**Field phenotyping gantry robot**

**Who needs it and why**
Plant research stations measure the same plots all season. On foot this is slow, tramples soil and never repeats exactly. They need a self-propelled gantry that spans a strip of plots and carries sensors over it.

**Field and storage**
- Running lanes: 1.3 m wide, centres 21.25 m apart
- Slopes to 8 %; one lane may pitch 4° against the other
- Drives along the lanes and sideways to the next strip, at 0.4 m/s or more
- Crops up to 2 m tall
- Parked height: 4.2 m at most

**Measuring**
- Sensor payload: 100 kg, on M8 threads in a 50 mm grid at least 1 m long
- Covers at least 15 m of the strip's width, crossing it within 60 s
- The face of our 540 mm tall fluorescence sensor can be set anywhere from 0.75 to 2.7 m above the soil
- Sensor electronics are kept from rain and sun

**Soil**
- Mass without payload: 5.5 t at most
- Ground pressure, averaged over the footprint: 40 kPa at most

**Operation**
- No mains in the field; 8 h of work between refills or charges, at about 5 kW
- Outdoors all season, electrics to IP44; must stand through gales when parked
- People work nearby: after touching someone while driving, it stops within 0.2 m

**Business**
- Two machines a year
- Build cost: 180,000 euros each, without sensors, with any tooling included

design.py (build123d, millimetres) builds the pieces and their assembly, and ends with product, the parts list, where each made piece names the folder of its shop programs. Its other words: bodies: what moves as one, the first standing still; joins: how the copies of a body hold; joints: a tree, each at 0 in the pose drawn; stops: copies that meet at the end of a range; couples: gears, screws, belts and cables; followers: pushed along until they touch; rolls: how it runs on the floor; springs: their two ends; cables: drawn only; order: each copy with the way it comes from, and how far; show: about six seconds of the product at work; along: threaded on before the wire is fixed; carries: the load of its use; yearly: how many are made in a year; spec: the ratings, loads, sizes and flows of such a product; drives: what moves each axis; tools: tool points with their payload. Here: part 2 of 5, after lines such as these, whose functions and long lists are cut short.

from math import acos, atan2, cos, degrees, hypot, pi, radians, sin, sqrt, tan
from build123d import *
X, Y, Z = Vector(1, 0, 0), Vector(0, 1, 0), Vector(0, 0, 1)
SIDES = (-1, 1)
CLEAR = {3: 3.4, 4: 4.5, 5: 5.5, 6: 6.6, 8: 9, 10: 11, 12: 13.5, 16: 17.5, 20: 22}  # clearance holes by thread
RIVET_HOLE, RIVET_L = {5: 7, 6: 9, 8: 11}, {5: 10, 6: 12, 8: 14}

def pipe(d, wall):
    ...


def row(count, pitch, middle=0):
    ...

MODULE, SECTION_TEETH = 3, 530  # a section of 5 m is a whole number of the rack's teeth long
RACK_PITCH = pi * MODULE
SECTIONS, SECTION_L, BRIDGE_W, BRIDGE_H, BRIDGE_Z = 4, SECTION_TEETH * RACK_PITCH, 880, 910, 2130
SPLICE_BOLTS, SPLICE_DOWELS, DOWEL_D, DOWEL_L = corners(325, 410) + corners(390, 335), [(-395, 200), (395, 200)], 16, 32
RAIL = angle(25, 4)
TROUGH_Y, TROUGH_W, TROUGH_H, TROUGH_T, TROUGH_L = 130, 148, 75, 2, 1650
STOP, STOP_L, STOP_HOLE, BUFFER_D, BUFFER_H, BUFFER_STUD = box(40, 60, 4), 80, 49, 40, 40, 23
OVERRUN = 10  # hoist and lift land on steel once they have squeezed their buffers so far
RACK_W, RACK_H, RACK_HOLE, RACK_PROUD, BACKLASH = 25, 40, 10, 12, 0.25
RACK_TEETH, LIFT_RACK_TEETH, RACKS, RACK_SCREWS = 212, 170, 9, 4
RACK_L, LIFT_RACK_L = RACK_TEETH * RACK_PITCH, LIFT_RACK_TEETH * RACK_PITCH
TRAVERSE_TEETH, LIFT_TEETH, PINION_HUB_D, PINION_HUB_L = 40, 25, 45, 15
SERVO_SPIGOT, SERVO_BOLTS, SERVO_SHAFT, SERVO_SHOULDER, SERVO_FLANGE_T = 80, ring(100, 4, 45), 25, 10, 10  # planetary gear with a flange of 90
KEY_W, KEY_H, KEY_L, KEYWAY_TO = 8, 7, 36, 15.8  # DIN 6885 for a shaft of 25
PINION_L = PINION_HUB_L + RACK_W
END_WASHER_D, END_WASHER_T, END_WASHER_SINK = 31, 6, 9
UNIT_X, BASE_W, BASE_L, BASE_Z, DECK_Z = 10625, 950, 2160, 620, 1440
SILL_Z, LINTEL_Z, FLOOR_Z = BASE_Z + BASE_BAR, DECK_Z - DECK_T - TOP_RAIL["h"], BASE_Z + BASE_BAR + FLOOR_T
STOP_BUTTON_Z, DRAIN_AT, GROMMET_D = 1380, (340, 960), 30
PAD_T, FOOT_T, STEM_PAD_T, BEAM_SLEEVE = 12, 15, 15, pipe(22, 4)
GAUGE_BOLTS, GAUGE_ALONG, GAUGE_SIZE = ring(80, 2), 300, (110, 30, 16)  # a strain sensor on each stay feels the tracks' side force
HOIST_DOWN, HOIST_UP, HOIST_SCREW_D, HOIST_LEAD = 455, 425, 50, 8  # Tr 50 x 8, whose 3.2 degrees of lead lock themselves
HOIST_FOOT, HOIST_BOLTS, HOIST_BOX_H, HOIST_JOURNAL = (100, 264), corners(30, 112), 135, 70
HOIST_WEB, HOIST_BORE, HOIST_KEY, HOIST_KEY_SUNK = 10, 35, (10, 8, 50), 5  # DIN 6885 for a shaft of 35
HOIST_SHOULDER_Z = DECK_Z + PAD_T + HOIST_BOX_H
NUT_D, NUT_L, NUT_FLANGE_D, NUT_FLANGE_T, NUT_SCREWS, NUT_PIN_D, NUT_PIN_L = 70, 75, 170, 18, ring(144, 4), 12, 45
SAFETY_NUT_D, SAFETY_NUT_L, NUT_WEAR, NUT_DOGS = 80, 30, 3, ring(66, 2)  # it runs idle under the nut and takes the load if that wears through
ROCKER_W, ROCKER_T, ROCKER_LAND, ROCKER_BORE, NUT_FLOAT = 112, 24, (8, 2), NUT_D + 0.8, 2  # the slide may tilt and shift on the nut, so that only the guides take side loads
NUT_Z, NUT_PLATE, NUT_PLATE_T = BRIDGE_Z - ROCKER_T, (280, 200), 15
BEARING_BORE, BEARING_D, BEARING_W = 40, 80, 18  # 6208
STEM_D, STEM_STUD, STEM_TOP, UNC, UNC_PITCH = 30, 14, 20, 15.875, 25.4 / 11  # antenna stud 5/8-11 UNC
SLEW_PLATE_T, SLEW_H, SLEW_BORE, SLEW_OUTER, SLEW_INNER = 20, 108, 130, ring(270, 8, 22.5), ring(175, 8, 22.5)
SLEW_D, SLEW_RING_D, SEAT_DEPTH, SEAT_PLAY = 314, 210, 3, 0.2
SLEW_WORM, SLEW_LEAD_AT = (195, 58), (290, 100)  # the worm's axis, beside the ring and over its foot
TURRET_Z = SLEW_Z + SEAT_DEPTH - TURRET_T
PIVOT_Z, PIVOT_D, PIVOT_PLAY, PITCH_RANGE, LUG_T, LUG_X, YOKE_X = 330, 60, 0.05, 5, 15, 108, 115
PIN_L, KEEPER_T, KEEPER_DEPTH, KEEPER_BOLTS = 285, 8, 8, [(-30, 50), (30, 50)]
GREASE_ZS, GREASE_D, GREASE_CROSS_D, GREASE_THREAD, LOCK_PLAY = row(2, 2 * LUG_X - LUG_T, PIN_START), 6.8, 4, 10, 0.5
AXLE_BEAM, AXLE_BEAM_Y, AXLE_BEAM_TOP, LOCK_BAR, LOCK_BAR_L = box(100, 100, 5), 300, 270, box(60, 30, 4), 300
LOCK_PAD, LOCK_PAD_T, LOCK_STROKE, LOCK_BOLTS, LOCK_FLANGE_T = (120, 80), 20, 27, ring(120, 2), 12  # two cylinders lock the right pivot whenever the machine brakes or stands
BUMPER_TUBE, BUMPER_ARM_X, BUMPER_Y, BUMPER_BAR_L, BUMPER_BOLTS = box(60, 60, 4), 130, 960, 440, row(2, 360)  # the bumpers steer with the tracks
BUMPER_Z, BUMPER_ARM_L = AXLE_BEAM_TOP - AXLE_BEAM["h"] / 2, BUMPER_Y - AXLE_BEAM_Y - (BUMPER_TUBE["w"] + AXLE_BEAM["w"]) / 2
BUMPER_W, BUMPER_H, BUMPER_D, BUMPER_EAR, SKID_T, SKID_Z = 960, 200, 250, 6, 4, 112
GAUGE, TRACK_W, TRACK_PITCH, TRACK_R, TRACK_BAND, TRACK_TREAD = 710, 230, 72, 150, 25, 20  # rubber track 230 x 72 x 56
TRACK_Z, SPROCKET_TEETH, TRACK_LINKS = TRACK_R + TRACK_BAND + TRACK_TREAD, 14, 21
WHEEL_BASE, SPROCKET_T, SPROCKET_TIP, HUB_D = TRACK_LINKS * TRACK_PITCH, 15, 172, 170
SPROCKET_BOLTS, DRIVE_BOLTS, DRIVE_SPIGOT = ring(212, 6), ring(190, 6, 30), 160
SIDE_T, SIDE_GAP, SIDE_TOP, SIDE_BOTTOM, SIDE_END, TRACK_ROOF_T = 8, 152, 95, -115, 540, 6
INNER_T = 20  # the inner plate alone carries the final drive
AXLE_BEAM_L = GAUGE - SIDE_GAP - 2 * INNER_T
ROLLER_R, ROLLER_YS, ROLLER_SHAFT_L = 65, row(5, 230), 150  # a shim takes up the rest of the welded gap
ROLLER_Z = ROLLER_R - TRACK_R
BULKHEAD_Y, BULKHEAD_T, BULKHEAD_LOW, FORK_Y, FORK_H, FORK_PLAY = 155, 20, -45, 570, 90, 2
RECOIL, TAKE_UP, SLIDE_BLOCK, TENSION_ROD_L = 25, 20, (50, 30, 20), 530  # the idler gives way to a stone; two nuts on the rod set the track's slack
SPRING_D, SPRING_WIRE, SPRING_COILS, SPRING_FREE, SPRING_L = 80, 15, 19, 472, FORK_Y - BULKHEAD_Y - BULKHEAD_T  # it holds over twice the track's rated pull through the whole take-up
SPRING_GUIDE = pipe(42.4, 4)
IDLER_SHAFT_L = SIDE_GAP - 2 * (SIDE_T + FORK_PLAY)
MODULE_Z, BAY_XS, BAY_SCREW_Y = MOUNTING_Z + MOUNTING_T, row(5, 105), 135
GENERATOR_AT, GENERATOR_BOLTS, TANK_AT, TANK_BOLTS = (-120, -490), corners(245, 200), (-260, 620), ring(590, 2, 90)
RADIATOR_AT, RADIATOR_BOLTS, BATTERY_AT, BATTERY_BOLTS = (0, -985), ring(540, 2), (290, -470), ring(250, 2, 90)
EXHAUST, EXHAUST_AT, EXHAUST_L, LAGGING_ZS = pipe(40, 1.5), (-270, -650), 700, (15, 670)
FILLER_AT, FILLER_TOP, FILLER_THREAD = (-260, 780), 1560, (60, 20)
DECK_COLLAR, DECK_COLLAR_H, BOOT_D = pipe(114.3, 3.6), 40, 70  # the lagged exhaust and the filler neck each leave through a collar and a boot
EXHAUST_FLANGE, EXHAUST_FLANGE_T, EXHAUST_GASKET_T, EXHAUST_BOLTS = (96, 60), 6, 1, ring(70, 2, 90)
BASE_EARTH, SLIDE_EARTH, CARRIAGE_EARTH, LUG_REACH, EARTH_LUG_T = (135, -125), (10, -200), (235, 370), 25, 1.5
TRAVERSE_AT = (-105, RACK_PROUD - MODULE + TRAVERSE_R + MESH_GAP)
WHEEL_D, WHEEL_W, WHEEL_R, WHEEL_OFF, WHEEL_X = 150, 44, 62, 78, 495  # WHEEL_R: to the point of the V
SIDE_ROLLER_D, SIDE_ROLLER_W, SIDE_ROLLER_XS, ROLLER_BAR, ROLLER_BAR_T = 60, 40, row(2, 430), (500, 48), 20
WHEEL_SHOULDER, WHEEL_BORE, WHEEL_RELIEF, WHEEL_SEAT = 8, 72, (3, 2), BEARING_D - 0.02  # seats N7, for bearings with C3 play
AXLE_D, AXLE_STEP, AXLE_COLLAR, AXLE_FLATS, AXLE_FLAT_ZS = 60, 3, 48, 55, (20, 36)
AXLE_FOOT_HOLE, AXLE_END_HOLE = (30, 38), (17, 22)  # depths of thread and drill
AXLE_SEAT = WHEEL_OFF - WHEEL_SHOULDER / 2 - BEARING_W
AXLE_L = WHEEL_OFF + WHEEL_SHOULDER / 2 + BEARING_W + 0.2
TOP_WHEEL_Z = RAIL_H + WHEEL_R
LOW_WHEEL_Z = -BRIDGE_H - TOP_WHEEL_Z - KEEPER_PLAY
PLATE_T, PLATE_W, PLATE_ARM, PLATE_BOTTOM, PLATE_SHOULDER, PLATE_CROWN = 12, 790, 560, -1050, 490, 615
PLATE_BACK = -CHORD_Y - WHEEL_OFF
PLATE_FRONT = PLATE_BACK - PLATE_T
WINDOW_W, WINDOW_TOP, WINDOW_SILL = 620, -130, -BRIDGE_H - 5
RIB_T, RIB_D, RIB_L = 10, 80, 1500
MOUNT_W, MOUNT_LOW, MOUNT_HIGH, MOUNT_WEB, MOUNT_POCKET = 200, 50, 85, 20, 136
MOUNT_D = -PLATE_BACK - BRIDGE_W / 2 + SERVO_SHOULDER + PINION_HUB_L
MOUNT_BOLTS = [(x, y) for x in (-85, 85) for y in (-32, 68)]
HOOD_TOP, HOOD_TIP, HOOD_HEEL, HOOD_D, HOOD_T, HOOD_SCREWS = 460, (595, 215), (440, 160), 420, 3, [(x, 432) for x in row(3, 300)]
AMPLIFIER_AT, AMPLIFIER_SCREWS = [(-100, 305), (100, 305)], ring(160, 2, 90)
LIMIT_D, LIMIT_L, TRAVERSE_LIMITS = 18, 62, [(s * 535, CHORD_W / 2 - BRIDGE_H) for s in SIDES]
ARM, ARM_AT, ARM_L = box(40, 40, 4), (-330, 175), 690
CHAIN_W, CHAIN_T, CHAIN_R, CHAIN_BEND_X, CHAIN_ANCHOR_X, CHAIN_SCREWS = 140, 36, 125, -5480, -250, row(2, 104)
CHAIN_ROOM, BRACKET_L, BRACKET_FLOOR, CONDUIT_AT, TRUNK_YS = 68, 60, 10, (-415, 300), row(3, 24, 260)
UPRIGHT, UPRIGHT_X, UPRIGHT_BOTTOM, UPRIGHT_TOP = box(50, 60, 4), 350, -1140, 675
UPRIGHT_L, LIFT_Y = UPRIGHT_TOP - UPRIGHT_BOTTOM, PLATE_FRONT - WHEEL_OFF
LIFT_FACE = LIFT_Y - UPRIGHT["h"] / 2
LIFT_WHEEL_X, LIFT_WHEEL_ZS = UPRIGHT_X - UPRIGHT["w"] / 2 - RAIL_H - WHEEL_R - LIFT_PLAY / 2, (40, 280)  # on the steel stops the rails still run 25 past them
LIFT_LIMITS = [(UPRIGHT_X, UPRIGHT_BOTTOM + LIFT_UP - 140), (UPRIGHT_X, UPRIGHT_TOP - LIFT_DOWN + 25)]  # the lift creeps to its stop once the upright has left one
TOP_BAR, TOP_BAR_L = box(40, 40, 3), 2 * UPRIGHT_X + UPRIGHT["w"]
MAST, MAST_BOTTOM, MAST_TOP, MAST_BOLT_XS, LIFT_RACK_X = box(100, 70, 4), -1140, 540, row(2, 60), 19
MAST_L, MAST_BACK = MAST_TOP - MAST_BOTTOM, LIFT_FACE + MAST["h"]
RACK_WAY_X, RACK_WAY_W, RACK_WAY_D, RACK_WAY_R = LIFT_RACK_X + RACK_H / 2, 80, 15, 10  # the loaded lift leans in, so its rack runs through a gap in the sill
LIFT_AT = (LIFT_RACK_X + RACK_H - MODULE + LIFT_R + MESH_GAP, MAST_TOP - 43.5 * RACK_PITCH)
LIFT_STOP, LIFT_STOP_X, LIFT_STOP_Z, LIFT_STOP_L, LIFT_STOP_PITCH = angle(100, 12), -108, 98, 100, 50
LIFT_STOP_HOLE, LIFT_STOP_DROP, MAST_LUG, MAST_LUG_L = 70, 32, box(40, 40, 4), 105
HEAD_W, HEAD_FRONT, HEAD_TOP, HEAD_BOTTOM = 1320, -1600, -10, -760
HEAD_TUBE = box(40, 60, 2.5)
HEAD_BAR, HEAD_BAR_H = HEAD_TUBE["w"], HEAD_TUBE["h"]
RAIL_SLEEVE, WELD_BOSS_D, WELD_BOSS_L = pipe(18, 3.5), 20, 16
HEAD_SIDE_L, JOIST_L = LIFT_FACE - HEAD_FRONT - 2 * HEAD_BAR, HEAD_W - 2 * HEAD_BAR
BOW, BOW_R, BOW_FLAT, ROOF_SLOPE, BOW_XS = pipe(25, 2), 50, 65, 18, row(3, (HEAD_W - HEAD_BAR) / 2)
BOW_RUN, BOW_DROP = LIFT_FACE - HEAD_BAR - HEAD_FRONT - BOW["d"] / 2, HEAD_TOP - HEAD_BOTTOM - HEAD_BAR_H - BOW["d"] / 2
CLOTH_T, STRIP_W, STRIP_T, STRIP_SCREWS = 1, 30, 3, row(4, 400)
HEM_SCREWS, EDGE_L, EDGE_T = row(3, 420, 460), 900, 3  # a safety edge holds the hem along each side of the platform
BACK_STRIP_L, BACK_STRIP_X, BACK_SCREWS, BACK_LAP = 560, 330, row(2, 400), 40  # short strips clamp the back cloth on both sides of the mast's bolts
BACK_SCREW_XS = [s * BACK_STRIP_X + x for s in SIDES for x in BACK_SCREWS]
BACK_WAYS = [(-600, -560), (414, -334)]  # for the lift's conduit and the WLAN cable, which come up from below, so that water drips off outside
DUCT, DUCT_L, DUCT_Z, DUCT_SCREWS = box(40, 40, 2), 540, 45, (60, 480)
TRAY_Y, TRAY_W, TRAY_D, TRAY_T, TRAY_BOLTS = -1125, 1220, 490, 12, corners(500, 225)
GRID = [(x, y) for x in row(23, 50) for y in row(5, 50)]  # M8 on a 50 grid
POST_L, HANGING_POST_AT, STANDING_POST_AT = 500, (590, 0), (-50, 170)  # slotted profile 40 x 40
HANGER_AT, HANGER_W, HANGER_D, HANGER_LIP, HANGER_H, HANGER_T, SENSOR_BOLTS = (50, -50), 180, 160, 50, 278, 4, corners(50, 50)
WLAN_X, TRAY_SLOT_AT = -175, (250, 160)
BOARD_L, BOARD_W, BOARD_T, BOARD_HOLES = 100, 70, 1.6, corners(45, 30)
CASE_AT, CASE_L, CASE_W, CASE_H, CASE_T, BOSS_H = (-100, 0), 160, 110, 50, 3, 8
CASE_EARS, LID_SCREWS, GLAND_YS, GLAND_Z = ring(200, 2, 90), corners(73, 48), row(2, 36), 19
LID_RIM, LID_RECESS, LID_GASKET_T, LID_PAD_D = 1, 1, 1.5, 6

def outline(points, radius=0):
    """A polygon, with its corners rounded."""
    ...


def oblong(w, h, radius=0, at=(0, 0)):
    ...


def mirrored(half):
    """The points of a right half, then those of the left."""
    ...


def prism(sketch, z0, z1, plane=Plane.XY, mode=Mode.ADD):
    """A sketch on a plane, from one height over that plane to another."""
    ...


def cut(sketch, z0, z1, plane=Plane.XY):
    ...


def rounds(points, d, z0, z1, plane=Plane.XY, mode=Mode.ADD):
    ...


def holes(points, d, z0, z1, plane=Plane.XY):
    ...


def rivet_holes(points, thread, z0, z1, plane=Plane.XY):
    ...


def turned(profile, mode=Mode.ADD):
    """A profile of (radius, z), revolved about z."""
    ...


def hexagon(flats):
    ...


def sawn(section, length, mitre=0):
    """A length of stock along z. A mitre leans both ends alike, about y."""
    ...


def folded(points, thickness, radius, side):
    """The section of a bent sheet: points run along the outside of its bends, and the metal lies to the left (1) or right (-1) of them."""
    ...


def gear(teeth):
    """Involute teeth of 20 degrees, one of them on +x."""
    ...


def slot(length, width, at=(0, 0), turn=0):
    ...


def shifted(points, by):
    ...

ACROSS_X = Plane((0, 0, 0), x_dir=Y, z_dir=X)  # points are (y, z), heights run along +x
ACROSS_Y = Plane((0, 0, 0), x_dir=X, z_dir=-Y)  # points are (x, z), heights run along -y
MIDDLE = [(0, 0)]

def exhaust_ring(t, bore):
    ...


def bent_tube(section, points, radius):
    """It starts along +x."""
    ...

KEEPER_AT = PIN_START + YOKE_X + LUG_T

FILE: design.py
def make_pivot_pin():
    with BuildPart() as p:
        r = (PIVOT_D - PIVOT_PLAY) / 2
        turned([(0, 0), (r - 2, 0), (r, 2), (r, PIN_L - 2), (r - 2, PIN_L), (0, PIN_L)])
        cut(oblong(2 * KEEPER_DEPTH, KEEPER_T + 0.4, 0.5, (PIVOT_D / 2, KEEPER_AT + KEEPER_T / 2)), -PIVOT_D, PIVOT_D, ACROSS_X)
        for end, way, z in zip((0, PIN_L), (1, -1), GREASE_ZS):  # grease goes from each end to the unloaded top of its bush
            holes(MIDDLE, 8, end, end + way * GREASE_THREAD)
            holes(MIDDLE, GREASE_D, end, z + way * GREASE_CROSS_D * 0.6)
            holes([(0, z)], GREASE_CROSS_D, -PIVOT_D, 0, ACROSS_Y)
    return p.part


def make_keeper_plate():
    with BuildPart() as p:
        prism(oblong(100, 48, 4, (0, PIVOT_D / 2 - KEEPER_DEPTH + 24.5)), 0, KEEPER_T)
        holes(KEEPER_BOLTS, CLEAR[10], 0, KEEPER_T)
    return p.part


def make_axle_beam():
    with BuildPart() as p:
        sawn(AXLE_BEAM, AXLE_BEAM_L)
        rivet_holes([(0, AXLE_BEAM_L / 2 + x) for x in BUMPER_BOLTS], 8, 0, AXLE_BEAM["h"], ACROSS_Y)
    return p.part


def make_lock_bar():
    with BuildPart() as p:
        sawn(LOCK_BAR, LOCK_BAR_L)
    return p.part


def make_lock_pad():
    with BuildPart() as p:
        prism(oblong(*LOCK_PAD, 10), 0, LOCK_PAD_T)
    return p.part


def make_bumper_arm():
    with BuildPart() as p:
        sawn(BUMPER_TUBE, BUMPER_ARM_L)
    return p.part


def make_bumper_bar():
    with BuildPart() as p:
        sawn(BUMPER_TUBE, BUMPER_BAR_L)
        rivet_holes([(0, BUMPER_BAR_L / 2 + x) for x in BUMPER_BOLTS], 8, -BUMPER_TUBE["h"], BUMPER_TUBE["h"], ACROSS_Y)
    return p.part


SKID_SEATS = [(AXLE_BEAM_Y, AXLE_BEAM_TOP - AXLE_BEAM["h"]), (BUMPER_Y, BUMPER_Z - BUMPER_TUBE["h"] / 2)]


def make_skid_plate():
    """It passes under a track motor and its lead, from the axle beam to the bumper bar."""
    with BuildPart() as p:
        (y0, z0), (y1, z1) = SKID_SEATS
        path = [(y0 - 40, z0), (y0 + 60, z0), (560, SKID_Z), (840, SKID_Z), (y1 - 40, z1), (y1 + 25, z1)]
        prism(folded(path, SKID_T, 1.5 * SKID_T, -1), -BUMPER_BAR_L / 2, BUMPER_BAR_L / 2, ACROSS_X)
        for y, z in SKID_SEATS:
            holes([(x, y) for x in BUMPER_BOLTS], CLEAR[8], z - SKID_T, z)
    return p.part


def track_side(tail, t):
    """A side of the track frame, with the rollers' holes and the idler's slot."""
    nose = WHEEL_BASE / 2 + 75
    prism(outline([*tail, (SIDE_END, SIDE_BOTTOM), (nose, -45), (nose, 45), (SIDE_END, SIDE_TOP)], 15), 0, t)
    holes([(y, ROLLER_Z) for y in ROLLER_YS], CLEAR[12], 0, t)
    cut(oblong(SLIDE_BLOCK[0] + RECOIL + TAKE_UP + 10, SLIDE_BLOCK[1] + 1, 2, ((WHEEL_BASE + TAKE_UP - RECOIL) / 2, 0)), 0, t)


def make_inner_track_plate():
    with BuildPart() as p:
        drive = (-WHEEL_BASE / 2, 0)
        track_side([(drive[0], SIDE_TOP), (drive[0], SIDE_BOTTOM)], INNER_T)
        rounds([drive], 250, 0, INNER_T)
        holes([drive], DRIVE_SPIGOT + 0.8, 0, INNER_T)
        holes(shifted(DRIVE_BOLTS, drive), CLEAR[12], 0, INNER_T)
    return p.part


def make_outer_track_plate():
    with BuildPart() as p:
        track_side([(-SIDE_END, SIDE_TOP), (-SIDE_END, SIDE_BOTTOM)], SIDE_T)
        cut(oblong(110, 90, 15, (BULKHEAD_Y - 60, 10)), 0, SIDE_T)  # for the tensioner's spanner
    return p.part


def make_track_roof():
    with BuildPart() as p:
        prism(oblong(SIDE_GAP, 2 * SIDE_END), 0, TRACK_ROOF_T)
    return p.part


TRACK_ROOF_Z = SIDE_TOP - 2 * TRACK_ROOF_T


def make_bulkhead():
    with BuildPart() as p:
        prism(oblong(SIDE_GAP, TRACK_ROOF_Z - BULKHEAD_LOW, 0, (0, (TRACK_ROOF_Z + BULKHEAD_LOW) / 2)), 0, BULKHEAD_T)
        holes(MIDDLE, CLEAR[20], 0, BULKHEAD_T)
    return p.part


def make_fork_cheek():
    with BuildPart() as p:
        prism(oblong(WHEEL_BASE / 2 - FORK_Y + 40, FORK_H, 6, ((FORK_Y - WHEEL_BASE / 2 + 20) / 2, 0)), 0, SIDE_T)
        holes(MIDDLE, CLEAR[12], 0, SIDE_T)
    return p.part


def make_fork_yoke():
    with BuildPart() as p:
        prism(oblong(IDLER_SHAFT_L, FORK_H - 6), 0, BULKHEAD_T)
        holes(MIDDLE, 20, 0, BULKHEAD_T)
    return p.part


def make_spring_guide():
    """It meets the bulkhead before the spring is solid."""
    with BuildPart() as p:
        sawn(SPRING_GUIDE, SPRING_L - RECOIL)
    return p.part


def make_recoil_spring():
    with BuildPart() as p:
        sawn(pipe(SPRING_D, SPRING_WIRE), SPRING_L)
    return p.part


def make_slide_block():
    with BuildPart() as p:
        prism(oblong(*SLIDE_BLOCK[:2], 3), 0, SLIDE_BLOCK[2])
        holes(MIDDLE, CLEAR[12], 0, SLIDE_BLOCK[2])
    return p.part


def make_sprocket():
    """The teeth enter the track between its steel cores, which lie on the root circle."""
    with BuildPart() as p:
        rounds(MIDDLE, 2 * TRACK_R, -SPROCKET_T / 2, SPROCKET_T / 2)
        tooth = outline([(TRACK_R - 6, -18), (SPROCKET_TIP, -8), (SPROCKET_TIP, 8), (TRACK_R - 6, 18)])
        for k in range(SPROCKET_TEETH):
            prism(tooth, -SPROCKET_T / 2, SPROCKET_T / 2, Plane.XY.rotated((0, 0, 360 * k / SPROCKET_TEETH)))
        holes(MIDDLE, HUB_D + 0.6, -SPROCKET_T, SPROCKET_T)
        holes(SPROCKET_BOLTS, CLEAR[12], -SPROCKET_T, SPROCKET_T)
    return p.part


# ======== Carriage

TRAVERSE_WHEELS = [(s * WHEEL_X, z) for z in (TOP_WHEEL_Z, LOW_WHEEL_Z) for s in SIDES]
LIFT_WHEELS = [(s * LIFT_WHEEL_X, z) for s in SIDES for z in LIFT_WHEEL_ZS]
LIFT_STOP_BOLTS = [(x, LIFT_STOP_Z - LIFT_STOP_DROP) for x in row(2, LIFT_STOP_PITCH, LIFT_STOP_X)]


def make_carriage_plate():
    with BuildPart() as p:
        w, arm = PLATE_W / 2, PLATE_ARM
        half = [(w, PLATE_SHOULDER), (w, 190), (arm, 140), (arm, 25), (w, -60), (w, -780), (arm, -840), (arm, PLATE_BOTTOM), (w - 40, PLATE_BOTTOM), (w - 80, PLATE_BOTTOM + 60)]
        with BuildSketch():
            with BuildLine():
                Polyline(*mirrored(half))
                ThreePointArc((-w, PLATE_SHOULDER), (0, PLATE_CROWN), (w, PLATE_SHOULDER))
            make_face()
        extrude(amount=PLATE_T)
        cut(oblong(WINDOW_W, WINDOW_TOP - WINDOW_SILL, 60, (0, (WINDOW_TOP + WINDOW_SILL) / 2)), 0, PLATE_T)
        cut(oblong(RACK_WAY_W, WINDOW_SILL - PLATE_BOTTOM, 0, (RACK_WAY_X, (WINDOW_SILL + PLATE_BOTTOM) / 2)), 0, PLATE_T)
        holes(TRAVERSE_WHEELS[:2] + LIFT_WHEELS[:2], CLEAR[20], 0, PLATE_T)
        for place, turn in [(w, 90) for w in TRAVERSE_WHEELS[2:]] + [(w, 0) for w in LIFT_WHEELS[2:]]:  # these wheels are set against their rails
            cut(slot(CLEAR[20] + 4, CLEAR[20], place, turn), 0, PLATE_T)
        holes([LIFT_AT], SERVO_SPIGOT + 0.3, 0, PLATE_T)
        holes(shifted(SERVO_BOLTS, LIFT_AT) + HOOD_SCREWS + [h for at in AMPLIFIER_AT for h in shifted(AMPLIFIER_SCREWS, at)], 6, 0, PLATE_T)
        holes(shifted(MOUNT_BOLTS, TRAVERSE_AT) + LIFT_STOP_BOLTS, 10, 0, PLATE_T)
        holes(TRAVERSE_LIMITS + LIFT_LIMITS, LIMIT_D, 0, PLATE_T)
        holes([CARRIAGE_EARTH], 8, 0, PLATE_T)
    return p.part


def make_carriage_rib():
    """Its origin is the foot of the edge that is welded to the plate."""
    with BuildPart() as p:
        prism(outline([(0, 0), (30, 0), (RIB_D, 300), (RIB_D, RIB_L - 200), (30, RIB_L), (0, RIB_L)]), -RIB_T / 2, RIB_T / 2)
    return p.part


SIDE_ROLLER_Y = -(BRIDGE_W + SIDE_ROLLER_D) / 2


def make_roller_bar():
    """It lies on the sill of the plate's window, flush with its front, and bridges the gap behind the lift's rack."""
    with BuildPart() as p:
        prism(oblong(*ROLLER_BAR, 0, (0, PLATE_FRONT + ROLLER_BAR[1] / 2 - SIDE_ROLLER_Y)), 0, ROLLER_BAR_T)
        cut(oblong(RACK_WAY_W, 2 * RACK_WAY_D, RACK_WAY_R, (RACK_WAY_X, PLATE_FRONT - SIDE_ROLLER_Y)), 0, ROLLER_BAR_T)
        holes([(x, 0) for x in SIDE_ROLLER_XS], 12, 0, ROLLER_BAR_T)
    return p.part


def make_chain_arm():
    with BuildPart() as p:
        sawn(ARM, ARM_L)
        rivet_holes([(0, TROUGH_Y - PLATE_BACK + y) for y in CHAIN_SCREWS], 6, -ARM["h"] / 2, 0, ACROSS_Y)
    return p.part


def make_v_wheel():
    with BuildPart() as p:
        r, w, seat, shoulder = WHEEL_D / 2, WHEEL_W / 2, WHEEL_SEAT / 2, WHEEL_SHOULDER / 2
        root = WHEEL_RELIEF[0] / 2
        half = [(WHEEL_BORE / 2, shoulder), (seat, shoulder), (seat, w - 0.8), (seat + 0.8, w), (r - 1, w), (r, w - 1), (r, r - WHEEL_R), (WHEEL_R + root, root), (WHEEL_R - WHEEL_RELIEF[1], root)]
        turned(half + [(x, -z) for x, z in reversed(half)])
    return p.part


def make_wheel_axle():
    with BuildPart() as p:
        r, seat, step = AXLE_D / 2, BEARING_BORE / 2, AXLE_SEAT - AXLE_STEP
        turned([(0, 0), (r - 0.5, 0), (r, 0.5), (r, step), (AXLE_COLLAR / 2, step), (AXLE_COLLAR / 2, AXLE_SEAT), (seat, AXLE_SEAT), (seat, AXLE_L - 0.8), (seat - 0.8, AXLE_L), (0, AXLE_L)])
        for foot, end, (large, small) in zip(AXLE_FOOT_HOLE, AXLE_END_HOLE, ((20, 8), (17.5, 6.8))):
            holes(MIDDLE, large, 0, foot)
            holes(MIDDLE, small, AXLE_L - end, AXLE_L)
        for s in SIDES:
            cut(oblong(AXLE_D, 4, 0, (0, s * (AXLE_FLATS / 2 + 2))), *AXLE_FLAT_ZS)
    return p.part


def sunk_washer(d):
    with BuildPart() as p:
        r, hole, sink = d / 2, CLEAR[8] / 2, END_WASHER_SINK
        turned([(hole, 0), (r, 0), (r, END_WASHER_T - 0.5), (r - 0.5, END_WASHER_T), (sink, END_WASHER_T), (hole, END_WASHER_T - sink + hole)])
    return p.part


def make_end_washer():
    return sunk_washer(END_WASHER_D)


def make_axle_washer():
    return sunk_washer(AXLE_COLLAR)


def pinion(teeth):
    with BuildPart() as p:
        rounds(MIDDLE, PINION_HUB_D, 0, PINION_HUB_L)
        prism(gear(teeth), PINION_HUB_L, PINION_L)
        holes(MIDDLE, SERVO_SHAFT, 0, PINION_L)
        turned([(0, 0), (SERVO_SHAFT / 2 + 0.5, 0), (SERVO_SHAFT / 2, 0.5), (0, 0.5)], Mode.SUBTRACT)
        cut(oblong(KEYWAY_TO, KEY_W, 0, (KEYWAY_TO / 2, 0)), 0, PINION_L)
    return p.part


def make_traverse_pinion():
    return pinion(TRAVERSE_TEETH)


def make_lift_pinion():
    return pinion(LIFT_TEETH)


def make_motor_mount():
    """It holds the traverse gearmotor over the rack and shrouds the pinion."""
    with BuildPart() as p:
        prism(oblong(MOUNT_W, MOUNT_LOW + MOUNT_HIGH, 8, (0, (MOUNT_HIGH - MOUNT_LOW) / 2)), 0, MOUNT_D)
        cut(slot(MOUNT_POCKET + 100, MOUNT_POCKET, (0, -50), 90), 0, MOUNT_D - MOUNT_WEB)
        holes(MIDDLE, SERVO_SPIGOT, 0, MOUNT_D)
        holes(SERVO_BOLTS, 6, MOUNT_D - MOUNT_WEB, MOUNT_D)
        holes(MOUNT_BOLTS, CLEAR[10], 0, MOUNT_D)
    return p.part


def make_lift_stop():
    with BuildPart() as p:
        sawn(LIFT_STOP, LIFT_STOP_L)
        along = row(2, LIFT_STOP_PITCH, LIFT_STOP_L / 2)
        holes([(LIFT_STOP_HOLE, z) for z in along], 8, -LIFT_STOP["wall"], 0, ACROSS_Y)
        holes([(LIFT_STOP_DROP, z) for z in along], CLEAR[10], 0, LIFT_STOP["wall"], ACROSS_X)
    return p.part


def make_stop_sleeve():
    """It stands beside one buffer, over the other's stud."""
    with BuildPart() as p:
        sawn(BEAM_SLEEVE, BUFFER_H - OVERRUN)
    return p.part


def make_hood_gable():
    with BuildPart() as p:
        w = PLATE_W / 2
        outer = [(w - 20, 405), (w - 20, HOOD_HEEL[1] + 50), HOOD_HEEL, HOOD_TIP, (w, HOOD_TOP)]
        prism(outline(mirrored(outer)), 0, HOOD_T)
        holes(HOOD_SCREWS, CLEAR[6], 0, HOOD_T)
        holes([(-CONDUIT_AT[0], CONDUIT_AT[1])], GROMMET_D, 0, HOOD_T)  # for the lift's conduit
    return p.part


def make_hood_roof():
    with BuildPart() as p:
        prism(folded(mirrored([HOOD_TIP, (PLATE_W / 2, HOOD_TOP)]), HOOD_T, 2 * HOOD_T, 1), -HOOD_D, 0)
    return p.part


# ======== Lift and sensor platform

RIDGE_Z, PLATFORM_Z = HEAD_TOP - HEAD_BAR_H / 2, HEAD_BOTTOM + HEAD_BAR_H / 2
BACK_HEMS = RIDGE_Z - STRIP_W / 2, PLATFORM_Z  # the upper one stays below the cover's bows


def make_upright():
    with BuildPart() as p:
        sawn(UPRIGHT, UPRIGHT_L)
        rivet_holes([(0, DUCT_Z + z - UPRIGHT_BOTTOM) for z in DUCT_SCREWS], 6, 0, UPRIGHT["h"] / 2, ACROSS_Y)
    return p.part


def make_lift_rail():
    with BuildPart() as p:
        sawn(RAIL, UPRIGHT_L)
    return p.part


def make_top_bar():
    with BuildPart() as p:
        sawn(TOP_BAR, TOP_BAR_L)
        rivet_holes([(0, TOP_BAR_L / 2 + WLAN_X)], 6, -TOP_BAR["h"] / 2, 0, ACROSS_Y)
    return p.part


# The platform's rails lie with their z along the bridge, their x to the back and their y up.
def make_ridge_rail():
    with BuildPart() as p:
        sawn(HEAD_TUBE, HEAD_W)
        holes([(0, HEAD_W / 2 + x) for x in MAST_BOLT_XS], RAIL_SLEEVE["d"], -HEAD_BAR, HEAD_BAR, ACROSS_X)
        rivet_holes([(0, HEAD_W / 2 + x) for x in STRIP_SCREWS], 5, -HEAD_BAR_H / 2, 0, ACROSS_Y)
        rivet_holes([(BACK_HEMS[0] - RIDGE_Z, HEAD_W / 2 + x) for x in BACK_SCREW_XS], 5, -HEAD_BAR, 0, ACROSS_X)
    return p.part


def make_rear_rail():
    with BuildPart() as p:
        sawn(HEAD_TUBE, HEAD_W)
        rivet_holes([(BACK_HEMS[1] - PLATFORM_Z, HEAD_W / 2 + x) for x in BACK_SCREW_XS], 5, -HEAD_BAR, 0, ACROSS_X)
        holes([(0, HEAD_W / 2 + x) for x in MAST_BOLT_XS], RAIL_SLEEVE["d"], -HEAD_BAR, HEAD_BAR, ACROSS_X)
    return p.part


def make_rail_sleeve():
    with BuildPart() as p:
        sawn(RAIL_SLEEVE, HEAD_BAR)
    return p.part


def make_weld_boss():
    """A full thread in the thin wall of mast, joists and stays."""
    with BuildPart() as p:
        r = WELD_BOSS_D / 2
        turned([(5, 0), (r, 0), (r, WELD_BOSS_L - 1), (r - 1, WELD_BOSS_L), (5, WELD_BOSS_L)])
    return p.part


def make_front_rail():
    with BuildPart() as p:
        sawn(HEAD_TUBE, HEAD_W)
        rivet_holes([(HEM_Z - PLATFORM_Z, HEAD_W / 2 + x) for x in STRIP_SCREWS], 5, -HEAD_BAR, 0, ACROSS_X)
    return p.part


def make_platform_side():
    with BuildPart() as p:
        sawn(HEAD_TUBE, HEAD_SIDE_L)
        rivet_holes([(0, z) for z in HEM_SCREWS], 5, 0, HEAD_BAR, ACROSS_X)
    return p.part


def make_joist():
    with BuildPart() as p:
        sawn(HEAD_TUBE, JOIST_L)
        holes([(0, JOIST_L / 2 + x) for x, y in TRAY_BOLTS if y > 0], WELD_BOSS_D, 0, HEAD_BAR_H, ACROSS_Y)
    return p.part


BOW_PATH = [(0, 0), (BOW_FLAT, 0), (BOW_RUN, (BOW_FLAT - BOW_RUN) * tan(radians(ROOF_SLOPE))), (BOW_RUN, -BOW_DROP)]


def make_cover_bow():
    return bent_tube(BOW, BOW_PATH, BOW_R)


# The cover's outline: forward from the back of the ridge rail, and up from its top.
ROOF_KNEE = HEAD_BAR + BOW_FLAT + BOW["d"] / 2 * tan(radians(ROOF_SLOPE / 2))
ROOF_RUN, ROOF_R = LIFT_FACE - HEAD_FRONT, BOW_R + BOW["d"] / 2
ROOF = [(2, 0), (ROOF_KNEE, 0), (ROOF_RUN, (ROOF_KNEE - ROOF_RUN) * tan(radians(ROOF_SLOPE))), (ROOF_RUN, HEAD_BOTTOM - HEAD_TOP)]
HEM_Z = PLATFORM_Z - 10


def make_cover_roof():
    """Coated tarpaulin. Its hems lie under the clamp strips."""
    with BuildPart() as p:
        prism(folded(ROOF, CLOTH_T, ROOF_R, 1), -HEAD_W / 2, HEAD_W / 2, ACROSS_Y)
        holes([(HEAD_BAR / 2, x) for x in STRIP_SCREWS], CLEAR[5], -1, CLOTH_T)
        holes([(x, HEM_Z - HEAD_TOP) for x in STRIP_SCREWS], CLEAR[5], ROOF_RUN - 1, ROOF_RUN + CLOTH_T, ACROSS_X)
        forward = LIFT_FACE - TRAY_Y - STANDING_POST_AT[1]
        slope = Plane((forward, STANDING_POST_AT[0], (ROOF_KNEE - forward) * tan(radians(ROOF_SLOPE))), x_dir=Y, z_dir=(sin(radians(ROOF_SLOPE)), 0, cos(radians(ROOF_SLOPE))))
        holes(MIDDLE, STEM_D + 6, -5, 5, slope)
    return p.part


def make_cover_side():
    with BuildPart() as p:
        with BuildSketch() as sketch:
            add(outline([(x + CLOTH_T * (x > ROOF_KNEE), y + CLOTH_T * (y > HEAD_BOTTOM - HEAD_TOP)) for x, y in ROOF] + [(2, HEAD_BOTTOM - HEAD_TOP)]))
            fillet([sketch.vertices().sort_by_distance(corner)[0] for corner in ROOF[1:3]], ROOF_R + CLOTH_T)
        extrude(amount=CLOTH_T / 2, both=True)
        holes([(HEAD_BAR + z, PLATFORM_Z - HEAD_TOP) for z in HEM_SCREWS], CLEAR[5], -CLOTH_T, CLOTH_T)
    return p.part


def make_cover_back():
    """It lies on the front of the rails, round the heads of the mast's bolts. Its edges lap the cover's sides."""
    with BuildPart() as p:
        w, foot, top = HEAD_W / 2, HEAD_BAR_H / 2 + 2, RIDGE_Z - PLATFORM_Z
        prism(folded([(-w, BACK_LAP), (-w, 0), (w, 0), (w, BACK_LAP)], CLOTH_T, CLOTH_T, 1), -top, -foot, ACROSS_Y)
        prism(oblong(2 * BACK_STRIP_X + BACK_STRIP_L, foot + 30, 0, (0, foot / 2 - 5)), 0, CLOTH_T)  # the lower hem, between the platform's sides
        holes([(x, y) for x in MAST_BOLT_XS for y in (0, top)], 24, 0, CLOTH_T)
        holes([(x, z - PLATFORM_Z) for x, z in BACK_WAYS], GROMMET_D, 0, CLOTH_T)
        holes([(x, z - PLATFORM_Z) for x in BACK_SCREW_XS for z in BACK_HEMS], CLEAR[5], 0, CLOTH_T)
    return p.part


def make_back_strip():
    with BuildPart() as p:
        prism(oblong(BACK_STRIP_L, STRIP_W, 4), 0, STRIP_T)
        holes([(x, 0) for x in BACK_SCREWS], CLEAR[5], 0, STRIP_T)
    return p.part


def make_clamp_strip():
    with BuildPart() as p:
        prism(oblong(HEAD_W - 20, STRIP_W, 4), 0, STRIP_T)
        holes([(x, 0) for x in STRIP_SCREWS], CLEAR[5], 0, STRIP_T)
    return p.part


def make_cable_duct():
    with BuildPart() as p:
        sawn(DUCT, DUCT_L)
        holes([(0, z) for z in DUCT_SCREWS], CLEAR[6], -DUCT["h"], 0, ACROSS_Y)
        holes([(0, z) for z in DUCT_SCREWS], 12, 0, DUCT["h"], ACROSS_Y)  # the screws' heads pass here
    return p.part


LIFT_RACK_ZS = row(RACK_SCREWS, LIFT_RACK_L / RACK_SCREWS, MAST_TOP - LIFT_RACK_L / 2)


def make_mast():
    with BuildPart() as p:
        sawn(MAST, MAST_L)
        holes([(x, z - MAST_BOTTOM) for x in MAST_BOLT_XS for z in (RIDGE_Z, PLATFORM_Z)], WELD_BOSS_D, 0, MAST["h"], ACROSS_Y)
        rivet_holes([(LIFT_RACK_X + RACK_HOLE, z - MAST_BOTTOM) for z in LIFT_RACK_ZS], 8, -MAST["h"], 0, ACROSS_Y)
    return p.part


def make_mast_lug():
    with BuildPart() as p:
        sawn(MAST_LUG, MAST_LUG_L)
    return p.part


def make_sensor_plate():
    with BuildPart() as p:
        prism(oblong(TRAY_W, TRAY_D, 15), 0, TRAY_T)
        holes(GRID, 8, 0, TRAY_T)
        holes(TRAY_BOLTS + [HANGING_POST_AT, STANDING_POST_AT], CLEAR[10], 0, TRAY_T)
        cut(slot(500, 44, TRAY_SLOT_AT), 0, TRAY_T)  # the sensors' cables pass here
    return p.part


def make_sensor_hanger():
    """Two of these face each other, and close to a frame."""
    with BuildPart() as p:
        d = HANGER_D / 2
        prism(folded([(HANGER_LIP - d, HANGER_H), (-d, HANGER_H), (-d, 0), (HANGER_LIP - d, 0)], HANGER_T, 1.5 * HANGER_T, 1), -HANGER_W / 2, HANGER_W / 2, ACROSS_X)
        holes(SENSOR_BOLTS, CLEAR[8], 0, HANGER_H)
    return p.part


def make_board_box():
    with BuildPart() as p:
        prism(oblong(CASE_L, CASE_W, 7), 0, CASE_H)
        prism(slot(2 * CASE_EARS[0][1] + 26, 26, turn=90), 0, 6)
        cut(oblong(CASE_L - 2 * CASE_T, CASE_W - 2 * CASE_T, 4), CASE_T, CASE_H)
        rounds(LID_SCREWS, 12, CASE_T, CASE_H)
        rounds(BOARD_HOLES, 8, CASE_T, CASE_T + BOSS_H)
        holes(LID_SCREWS, 2.3, CASE_H - 12, CASE_H)
        holes(BOARD_HOLES, 2.3, 1.5, CASE_T + BOSS_H)
        holes(CASE_EARS, CLEAR[8], 0, 6)
        holes([(y, GLAND_Z) for y in GLAND_YS], 16.5, -CASE_L / 2, CASE_L / 2, ACROSS_X)
    return p.part


def make_board_box_lid():
    with BuildPart() as p:
        prism(oblong(CASE_L, CASE_W, 7), 0, CASE_T)
        cut(oblong(CASE_L - 2 * LID_RIM, CASE_W - 2 * LID_RIM, 7 - LID_RIM), 0, LID_RECESS)
        rounds(LID_SCREWS, LID_PAD_D, 0, LID_RECESS)
        holes(LID_SCREWS, CLEAR[3], 0, CASE_T)
    return p.part

def make_lid_gasket():
    """The lid's recess squeezes it by a third."""
    with BuildPart() as p:
        prism(oblong(CASE_L - 2 * LID_RIM - 0.4, CASE_W - 2 * LID_RIM - 0.4, 7 - LID_RIM), 0, LID_GASKET_T)
        cut(oblong(CASE_L - 30, CASE_W - 30, 10), 0, LID_GASKET_T)
        holes(LID_SCREWS, LID_PAD_D + 0.4, 0, LID_GASKET_T)
    return p.part


def make_trigger_board():
    with BuildPart() as p:
        prism(oblong(BOARD_L, BOARD_W), 0, BOARD_T)
        holes(BOARD_HOLES, 3.2, 0, BOARD_T)
    return p.part


# ======== Bought parts, to their outer sizes

HEXAGON = {8: (13, 5.3), 10: (16, 6.4), 12: (18, 7.5), 16: (24, 10), 20: (30, 12.5)}  # ISO 4017: across flats, height
SOCKET = {5: (8.5, 4), 6: (10, 5), 8: (13, 6), 10: (16, 8), 12: (18, 10)}  # ISO 4762: head, key
BUTTON = {4: (7.6, 2.2, 2.5), 5: (9.5, 2.75, 3), 6: (10.5, 3.3, 4)}  # ISO 7380: head, height, key


def make_bolt(d, length):
    with BuildPart() as p:
        prism(hexagon(HEXAGON[d][0]), 0, HEXAGON[d][1])
        rounds(MIDDLE, d, -length, 0)
    return p.part


def make_cap_screw(d, length):
    with BuildPart() as p:
        rounds(MIDDLE, SOCKET[d][0], 0, d)
        rounds(MIDDLE, d, -length, 0)
        cut(hexagon(SOCKET[d][1]), d / 2, d)
    return p.part


def make_button_screw(d, length):
    with BuildPart() as p:
        head, high, key = BUTTON[d]
        turned([(0, -length), (d / 2, -length), (d / 2, 0), (head / 2, 0), (head / 2, 0.2 * high), (0.4 * head, 0.7 * high), (0.65 * key, high), (0, high)])
        cut(hexagon(key), 0.4 * high, high)
    return p.part


def make_countersunk_screw():
    with BuildPart() as p:
        turned([(0, -20), (4, -20), (4, -4.96), (8.96, 0), (0, 0)])
        cut(hexagon(5), -3, 0)
    return p.part


def make_tapping_screw():
    with BuildPart() as p:
        turned([(0, -9.5), (0.3, -9.5), (1.45, -7.2), (1.45, 0), (2.75, 0), (2.75, 1.4), (1.8, 2.4), (0, 2.4)])
    return p.part


def make_nut(d, flats, height):
    with BuildPart() as p:
        prism(hexagon(flats), 0, height)
        holes(MIDDLE, d, 0, height)
    return p.part


def make_ring(bore, outside, height):
    with BuildPart() as p:
        rounds(MIDDLE, outside, 0, height)
        holes(MIDDLE, bore, 0, height)
    return p.part


def make_rivet_nut(d):
    """Its flush head lies at z = 0."""
    return make_ring(d, RIVET_HOLE[d], -RIVET_L[d])  # without the bead that setting raises behind the wall


def make_lock_nut(d, flats, height, collar):
    with BuildPart() as p:
        prism(hexagon(flats), 0, height)
        rounds(MIDDLE, flats - 1, height, collar)
        holes(MIDDLE, d, 0, collar)
    return p.part


def make_shoulder_screw():
    with BuildPart() as p:
        r, top = NUT_PIN_D / 2, NUT_PIN_L + 9
        turned([(0, -16), (5, -16), (5, 0), (r, 0), (r, NUT_PIN_L), (9, NUT_PIN_L), (9, top), (0, top)])
        cut(hexagon(6), top - 5, top)
    return p.part


def make_door_screw():
    with BuildPart() as p:
        turned([(0, -16), (3, -16), (3, 0), (6, 0), (6, 6), (10, 7), (10, 13), (9, 14), (0, 14)])  # without the clip that keeps it in its door
    return p.part


def make_tension_rod():
    with BuildPart() as p:
        rounds(MIDDLE, 20, -TENSION_ROD_L, 0)
    return p.part


def make_grease_nipple():
    with BuildPart() as p:
        prism(hexagon(9), 0, 3)
        turned([(0, -8), (4, -8), (4, 3), (2.3, 5.5), (3.25, 7.5), (2, 10.5), (0, 10.5)])
    return p.part


def make_earth_lug():
    with BuildPart() as p:
        prism(slot(LUG_REACH + 8, 16, (LUG_REACH / 2 - 4, 0)), 0, EARTH_LUG_T)
        rounds([(0, 4)], 7, 12, LUG_REACH, ACROSS_X)
        holes(MIDDLE, 8.4, 0, EARTH_LUG_T)
    return p.part


def make_dowel():
    with BuildPart() as p:
        r, l = DOWEL_D / 2, DOWEL_L
        turned([(0, 0), (r - 1.6, 0), (r, 1.6), (r, l - 1.6), (r - 1.6, l), (0, l)])
    return p.part


def make_key(w, h, length):
    """DIN 6885 A. It lies along z, and stands on x = 0."""
    with BuildPart() as p:
        prism(slot(length, w, turn=90), 0, h, ACROSS_X)
    return p.part


def make_buffer():
    with BuildPart() as p:
        r = BUFFER_D / 2
        turned([(0, -BUFFER_STUD), (4, -BUFFER_STUD), (4, 0), (r, 0), (r, BUFFER_H - 8), (r - 5, BUFFER_H), (0, BUFFER_H)])
    return p.part


def rack_screws(length):
    return [(x, RACK_HOLE) for x in row(RACK_SCREWS, length / RACK_SCREWS, length / 2)]


def make_rack(count):
    """Its ends lie in the middle of a gap, so that lengths butt in pitch."""
    with BuildPart() as p:
        length, flank, root = count * RACK_PITCH, tan(radians(20)), RACK_H - 2.25 * MODULE
        low, high = RACK_PITCH / 4 - 1.25 * MODULE * flank, RACK_PITCH / 4 + MODULE * flank
        teeth = [(k * RACK_PITCH + x, y) for k in range(count) for x, y in ((low, root), (high, RACK_H), (RACK_PITCH - high, RACK_H), (RACK_PITCH - low, root))]
        prism(outline([(length, root), (length, 0), (0, 0), (0, root), *teeth]), 0, RACK_W)
        holes(rack_screws(length), CLEAR[8], 0, RACK_W)
        holes(rack_screws(length), 15, RACK_W - 9, RACK_W)
    return p.part


SERVO_L, PLUG_D = 330, 26  # each motor has one keyed M23 plug for power, brake and encoder
SERVO_PLUG, DRIVE_PLUG_Z, SLEW_PLUG_Y, HOIST_BOX_X = (68, -270), -315, 460, 230


def make_servo_gearmotor():
    with BuildPart() as p:
        rounds(MIDDLE, SERVO_SPIGOT - 0.03, 0, 3)
        prism(oblong(90, 90, 8), -SERVO_FLANGE_T, 0)
        rounds(MIDDLE, 80, -110, -SERVO_FLANGE_T)
        prism(outline(mirrored([(18, -40), (40, -18), (40, 18), (18, 40)])), -300, -110)
        rounds(MIDDLE, 70, -SERVO_L, -300)
        rounds([(0, SERVO_PLUG[1])], PLUG_D, -SERVO_PLUG[0], -38, ACROSS_Y)
        holes(SERVO_BOLTS, CLEAR[6], -SERVO_FLANGE_T, 0)
        holes(MIDDLE, 35.1, -60, 3)
    return p.part


SERVO_SHAFT_L = SERVO_SHOULDER + PINION_L - 0.5
KEY_AT, KEY_FLOOR = SERVO_SHOULDER + PINION_L / 2, SERVO_SHAFT / 2 - 4


def make_servo_shaft():
    with BuildPart() as p:
        rounds(MIDDLE, 35, -59.9, SERVO_SHOULDER)
        rounds(MIDDLE, SERVO_SHAFT, SERVO_SHOULDER, SERVO_SHAFT_L)
        cut(slot(KEY_L, KEY_W, (0, KEY_AT), 90), KEY_FLOOR, SERVO_SHAFT, ACROSS_X)
        holes(MIDDLE, 8, SERVO_SHAFT_L - 19, SERVO_SHAFT_L)
    return p.part


HOIST_MOTOR = (63, 85)  # the worm's axis, beside the screw and over the foot


def make_hoist_gearmotor():
    with BuildPart() as p:
        prism(oblong(*HOIST_FOOT, 8), 0, FOOT_T)
        prism(oblong(90, 130, 20), FOOT_T, 30)
        rounds(MIDDLE, 140, 30, HOIST_BOX_H - 5)
        rounds([HOIST_MOTOR], 70, -70, 110, ACROSS_X)
        rounds([HOIST_MOTOR], 160, 110, 122, ACROSS_X)
        rounds([HOIST_MOTOR], 150, 122, 420, ACROSS_X)
        prism(oblong(90, 80, 8, (HOIST_BOX_X, HOIST_MOTOR[0])), HOIST_MOTOR[1] + 60, HOIST_MOTOR[1] + 105)
        holes(HOIST_BOLTS, CLEAR[12], 0, FOOT_T)
        turned([(0, 0), (27.55, 0), (27.55, 60), (50.05, 60), (50.05, 110), (27.55, 110), (27.55, HOIST_BOX_H), (0, HOIST_BOX_H)], Mode.SUBTRACT)
    return p.part


HOIST_WEB_Z, SCREW_L = HOIST_BOX_H - HOIST_JOURNAL - 1 - HOIST_WEB, NUT_Z + NUT_L + HOIST_UP + 4 * OVERRUN - HOIST_SHOULDER_Z


def make_hoist_worm_wheel():
    """Its hollow shaft takes the lead screw's journal, which a screw draws down onto the shoulder."""
    with BuildPart() as p:
        r, web, hole = HOIST_BORE / 2, HOIST_WEB_Z + HOIST_WEB, CLEAR[12] / 2
        turned([(r, 21), (27.5, 21), (27.5, 60.05), (50, 60.05), (50, 109.95), (27.5, 109.95), (27.5, HOIST_BOX_H), (r, HOIST_BOX_H), (r, web), (hole, web), (hole, HOIST_WEB_Z), (r, HOIST_WEB_Z)])
        cut(oblong(r + 3.3, HOIST_KEY[0], 0, ((r + 3.3) / 2, 0)), web, HOIST_BOX_H)
    return p.part


def make_lead_screw():
    with BuildPart() as p:
        r, crest = HOIST_BORE / 2, HOIST_SCREW_D / 2
        turned([(0, -HOIST_JOURNAL), (r - 1, -HOIST_JOURNAL), (r, 1 - HOIST_JOURNAL), (r, 0), (crest, 0), (crest, SCREW_L - 4), (crest - 4, SCREW_L), (0, SCREW_L)])
        cut(slot(HOIST_KEY[2], HOIST_KEY[0], (0, -HOIST_JOURNAL / 2), 90), r - HOIST_KEY_SUNK, r, ACROSS_X)
        holes(MIDDLE, 12, -HOIST_JOURNAL, 26 - HOIST_JOURNAL)
    return p.part


def make_lead_nut():
    with BuildPart() as p:
        bore, rim = HOIST_SCREW_D / 2 + 0.03, NUT_FLANGE_D / 2
        turned([(bore, -NUT_FLANGE_T), (rim, -NUT_FLANGE_T), (rim, 0), (NUT_D / 2, 0), (NUT_D / 2, NUT_L - 1), (NUT_D / 2 - 1, NUT_L), (bore, NUT_L)])
        rounds([(0, -NUT_FLANGE_T / 2)], 7, rim - 1, rim + 12, ACROSS_X.rotated((0, 0, 45)))  # its grease nipple
        holes(NUT_SCREWS, NUT_PIN_D + 2 * NUT_FLOAT, -NUT_FLANGE_T, 0)
        holes(NUT_DOGS, 8.1, -NUT_FLANGE_T, -4)
    return p.part


def make_safety_nut():
    """Two dogs keep it from turning. The gap over it shows how far the nut has worn."""
    with BuildPart() as p:
        rounds(MIDDLE, SAFETY_NUT_D, -SAFETY_NUT_L, 0)
        rounds(NUT_DOGS, 8, 0, NUT_WEAR + 8)
        holes(MIDDLE, HOIST_SCREW_D + 0.06, -SAFETY_NUT_L, 0)
    return p.part


def make_strain_sensor():
    with BuildPart() as p:
        prism(oblong(*GAUGE_SIZE[:2], 4), 0, GAUGE_SIZE[2])
        holes(GAUGE_BOLTS, CLEAR[10], 0, GAUGE_SIZE[2])
    return p.part


def make_slew_drive_housing():
    with BuildPart() as p:
        rounds(MIDDLE, SLEW_D, 18, SLEW_H)
        rounds([SLEW_WORM], 86, -170, 150, ACROSS_Y)
        rounds([SLEW_WORM], 90, -430, -170, ACROSS_Y)
        rounds([SLEW_WORM], PLUG_D, -SLEW_PLUG_Y, -430, ACROSS_Y)
        r = SLEW_RING_D / 2 + 0.05
        turned([(0, 0), (r, 0), (r, 40), (r + 15, 40), (r + 15, 70), (r, 70), (r, SLEW_H), (0, SLEW_H)], Mode.SUBTRACT)
        holes(SLEW_OUTER, 16, SLEW_H - 30, SLEW_H)
    return p.part


def make_slew_drive_ring():
    with BuildPart() as p:
        r = SLEW_RING_D / 2
        turned([(SLEW_BORE / 2, 0), (r, 0), (r, 40.05), (r + 15, 40.05), (r + 15, 69.95), (r, 69.95), (r, SLEW_H - 8), (SLEW_BORE / 2, SLEW_H - 8)])
        holes(SLEW_INNER, 16, 0, 30)
    return p.part


LOCK_REACH, LOCK_COLLAR, LOCK_VALVE_Y = TURRET_Z - AXLE_BEAM_TOP - LOCK_PAD_T, (-75, -60), 80


def make_lock_cylinder():
    with BuildPart() as p:
        low, high = LOCK_COLLAR[0] - LOCK_STROKE, LOCK_COLLAR[1] + LOCK_STROKE
        prism(oblong(150, 90, 10), -LOCK_FLANGE_T, 0)
        rounds(MIDDLE, 80, -145, -LOCK_FLANGE_T)
        prism(oblong(50, LOCK_VALVE_Y, 4, (0, -LOCK_VALVE_Y / 2)), -90, -25)  # its valve
        turned([(0, -145), (25.05, -145), (25.05, low), (28.05, low), (28.05, high), (0, high)], Mode.SUBTRACT)
        holes(LOCK_BOLTS, CLEAR[12], -LOCK_FLANGE_T, 0)
    return p.part


def make_lock_plunger():
    with BuildPart() as p:
        low, high = LOCK_COLLAR
        turned([(0, -LOCK_REACH), (8, -LOCK_REACH), (25, 4 - LOCK_REACH), (25, low), (28, low), (28, high), (0, high)])
    return p.part


# The final drive, idler and rollers turn about z, which points outboard from the middle of the track.
def make_final_drive_case():
    with BuildPart() as p:
        face = -SIDE_GAP / 2
        turned([(0, face - 210), (70, face - 210), (75, face - 205), (75, face - 12), (DRIVE_SPIGOT / 2, face - 12), (DRIVE_SPIGOT / 2, face), (108, face),
                (108, face + 26), (60, face + 26), (60, 30), (70, 30), (70, 60), (0, 60)])
        rounds(MIDDLE, PLUG_D, DRIVE_PLUG_Z, face - 210)
        holes(DRIVE_BOLTS, 12, face, face + 26)
    return p.part


def make_final_drive_hub():
    with BuildPart() as p:
        face = -SPROCKET_T / 2
        turned([(60.05, -47), (HUB_D / 2, -47), (HUB_D / 2, face - 22), (122, face - 22), (122, face), (HUB_D / 2, face), (HUB_D / 2, 80), (75, 90), (0, 90),
                (0, 60.05), (70.05, 60.05), (70.05, 29.95), (60.05, 29.95)])
        holes(SPROCKET_BOLTS, 12, face - 22, face)
    return p.part


def track_shaft(length):
    with BuildPart() as p:
        turned([(0, -length / 2), (15, -length / 2), (15, -20), (20, -20), (20, 20), (15, 20), (15, length / 2), (0, length / 2)])
        for s in SIDES:
            holes(MIDDLE, 12, s * (length / 2 - 26), s * length / 2)
    return p.part


def track_wheel(half):
    with BuildPart() as p:
        bore = [(20.05, 20.05), (15.05, 20.05)]
        turned(bore + half + [(r, -z) for r, z in reversed(bore + half)])
    return p.part


def make_roller_shaft():
    return track_shaft(ROLLER_SHAFT_L)


def make_track_roller():
    return track_wheel([(15.05, 72), (30, 72), (34, 66), (ROLLER_R - 10, 66), (ROLLER_R - 8, 72), (ROLLER_R, 72), (ROLLER_R, 46), (35, 40)])


def make_idler_shaft():
    return track_shaft(IDLER_SHAFT_L)


def make_idler():
    return track_wheel([(15.05, 64), (40, 64), (44, 20), (55, 6), (TRACK_R - 30, 6), (TRACK_R - 24, 14), (TRACK_R, 14)])


def make_rubber_track():
    """Its loop lies in the x-y plane. Each link has a tread bar, two guide lugs and a hole for a sprocket tooth."""
    with BuildPart() as p:
        outside = TRACK_R + TRACK_BAND
        prism(slot(WHEEL_BASE + 2 * outside, 2 * outside), -TRACK_W / 2, TRACK_W / 2)
        cut(slot(WHEEL_BASE + 2 * TRACK_R, 2 * TRACK_R), -TRACK_W, TRACK_W)
        link = lambda k: (Pos(WHEEL_BASE / 2 - k * TRACK_PITCH, 0, 0) * Rot(0, 0, 90) if k <= TRACK_LINKS
                          else Pos(-WHEEL_BASE / 2, 0, 0) * Rot(0, 0, 90 + (k - TRACK_LINKS) * 360 / SPROCKET_TEETH))
        links = lambda shift: [Rot(0, 0, a) * link(k + shift) for a in (0, 180) for k in range(TRACK_LINKS + SPROCKET_TEETH // 2)]
        with Locations(*links(0)):
            with Locations((outside + TRACK_TREAD / 2 - 2, 0, 0)):
                Box(TRACK_TREAD + 4, 26, TRACK_W - 4)
            with Locations(*[(TRACK_R - 10, 0, s * 28) for s in SIDES]):
                Box(26, 24, 20)
        with Locations(*links(0.5)):
            with Locations((TRACK_R + TRACK_BAND / 2, 0, 0)):
                Box(TRACK_BAND + 10, 36, SPROCKET_T + 6, mode=Mode.SUBTRACT)
    return p.part


def eared_box(size, screws, screw, ear_t, radius=6):
    """A housing with a foot plate that reaches past its screws."""
    with BuildPart() as p:
        reach = [2 * max(abs(q[k]) for q in screws) + 4 * screw for k in (0, 1)]
        prism(oblong(max(size[0], reach[0]), max(size[1], reach[1]), 3), 0, ear_t)
        prism(oblong(*size[:2], radius), ear_t, size[2])
        holes(screws, CLEAR[screw], 0, ear_t)
    return p.part


BAY_SCREWS = [(0, s * BAY_SCREW_Y) for s in SIDES]
MODULES = {"Double servo drive": (95, 245, 185), "Main contactor": (55, 130, 120), "Power supply": (70, 135, 125), "Fieldbus terminal": (95, 120, 75),
           "Controller": (100, 150, 120), "Safety controller": (70, 110, 115), "Correction modem": (90, 180, 60), "Buffer battery": (95, 200, 150), "Network switch": (75, 110, 90)}


def make_module(name):
    return eared_box(MODULES[name], BAY_SCREWS, 4, 3, 3)


def make_generator():
    with BuildPart() as p:
        add(eared_box(GENERATOR, GENERATOR_BOLTS, 8, 8, 40))
        holes([OUTLET_AT], EXHAUST["d"] - 2 * EXHAUST["wall"], GENERATOR[2] - 40, GENERATOR[2])
        holes(shifted(EXHAUST_BOLTS, OUTLET_AT), 8, GENERATOR[2] - 16, GENERATOR[2])
    return p.part


def make_exhaust_gasket():
    return exhaust_ring(EXHAUST_GASKET_T, EXHAUST["d"] - 2 * EXHAUST["wall"])


def make_radiator():
    """Its fan blows through the duct, which seals on the end wall, and out of the grille."""
    with BuildPart() as p:
        (w, d, h), reach = RADIATOR, BASE_L / 2 + RADIATOR_AT[1]
        add(eared_box(RADIATOR, RADIATOR_BOLTS, 8, 8))
        prism(oblong(w, h, 0, (0, h / 2)), d / 2 - 6, reach, ACROSS_Y)
        cut(oblong(w - 6, h - 6, 0, (0, h / 2)), d / 2, reach, ACROSS_Y)
    return p.part


def make_exhaust_lagging():
    return make_ring(EXHAUST["d"], BOOT_D, LAGGING_ZS[1] - LAGGING_ZS[0])


def make_rain_cap():
    with BuildPart() as p:
        r = EXHAUST["d"] / 2
        turned([(r, -22), (r + 2, -22), (r + 2, 2), (r - 1, 2), (r - 1, 0), (r, 0)])
        prism(oblong(10, 8, 0, (r + 6, 0)), -22, 10)
        rounds([(0, 32)], 2 * r + 10, r + 6, r + 8, ACROSS_X)
    return p.part


def make_pipe_boot():
    """It sits on its collar's rim, at z = 0, and its neck is stretched over the pipe."""
    with BuildPart() as p:
        r, neck = DECK_COLLAR["d"] / 2, BOOT_D / 2 - 1
        turned([(r, -20), (r + 3, -20), (r + 3, 4), (neck + 3, 40), (neck + 3, 55), (neck, 55), (neck, 38), (r - 3, 3), (r - 3, 0), (r, 0)])
    return p.part


def make_filler_neck():
    with BuildPart() as p:
        r, (d, deep), top = BOOT_D / 2, FILLER_THREAD, FILLER_TOP - FLOOR_Z - TANK[2]
        turned([(d / 2 - 4, -deep), (d / 2, -deep), (d / 2, 0), (r, 0), (r, top), (r + 10, top), (r + 10, top + 25), (r + 5, top + 30), (0, top + 30), (0, top), (d / 2 - 4, top)])
    return p.part


def make_starter_battery():
    return eared_box(BATTERY, BATTERY_BOLTS, 8, 8)
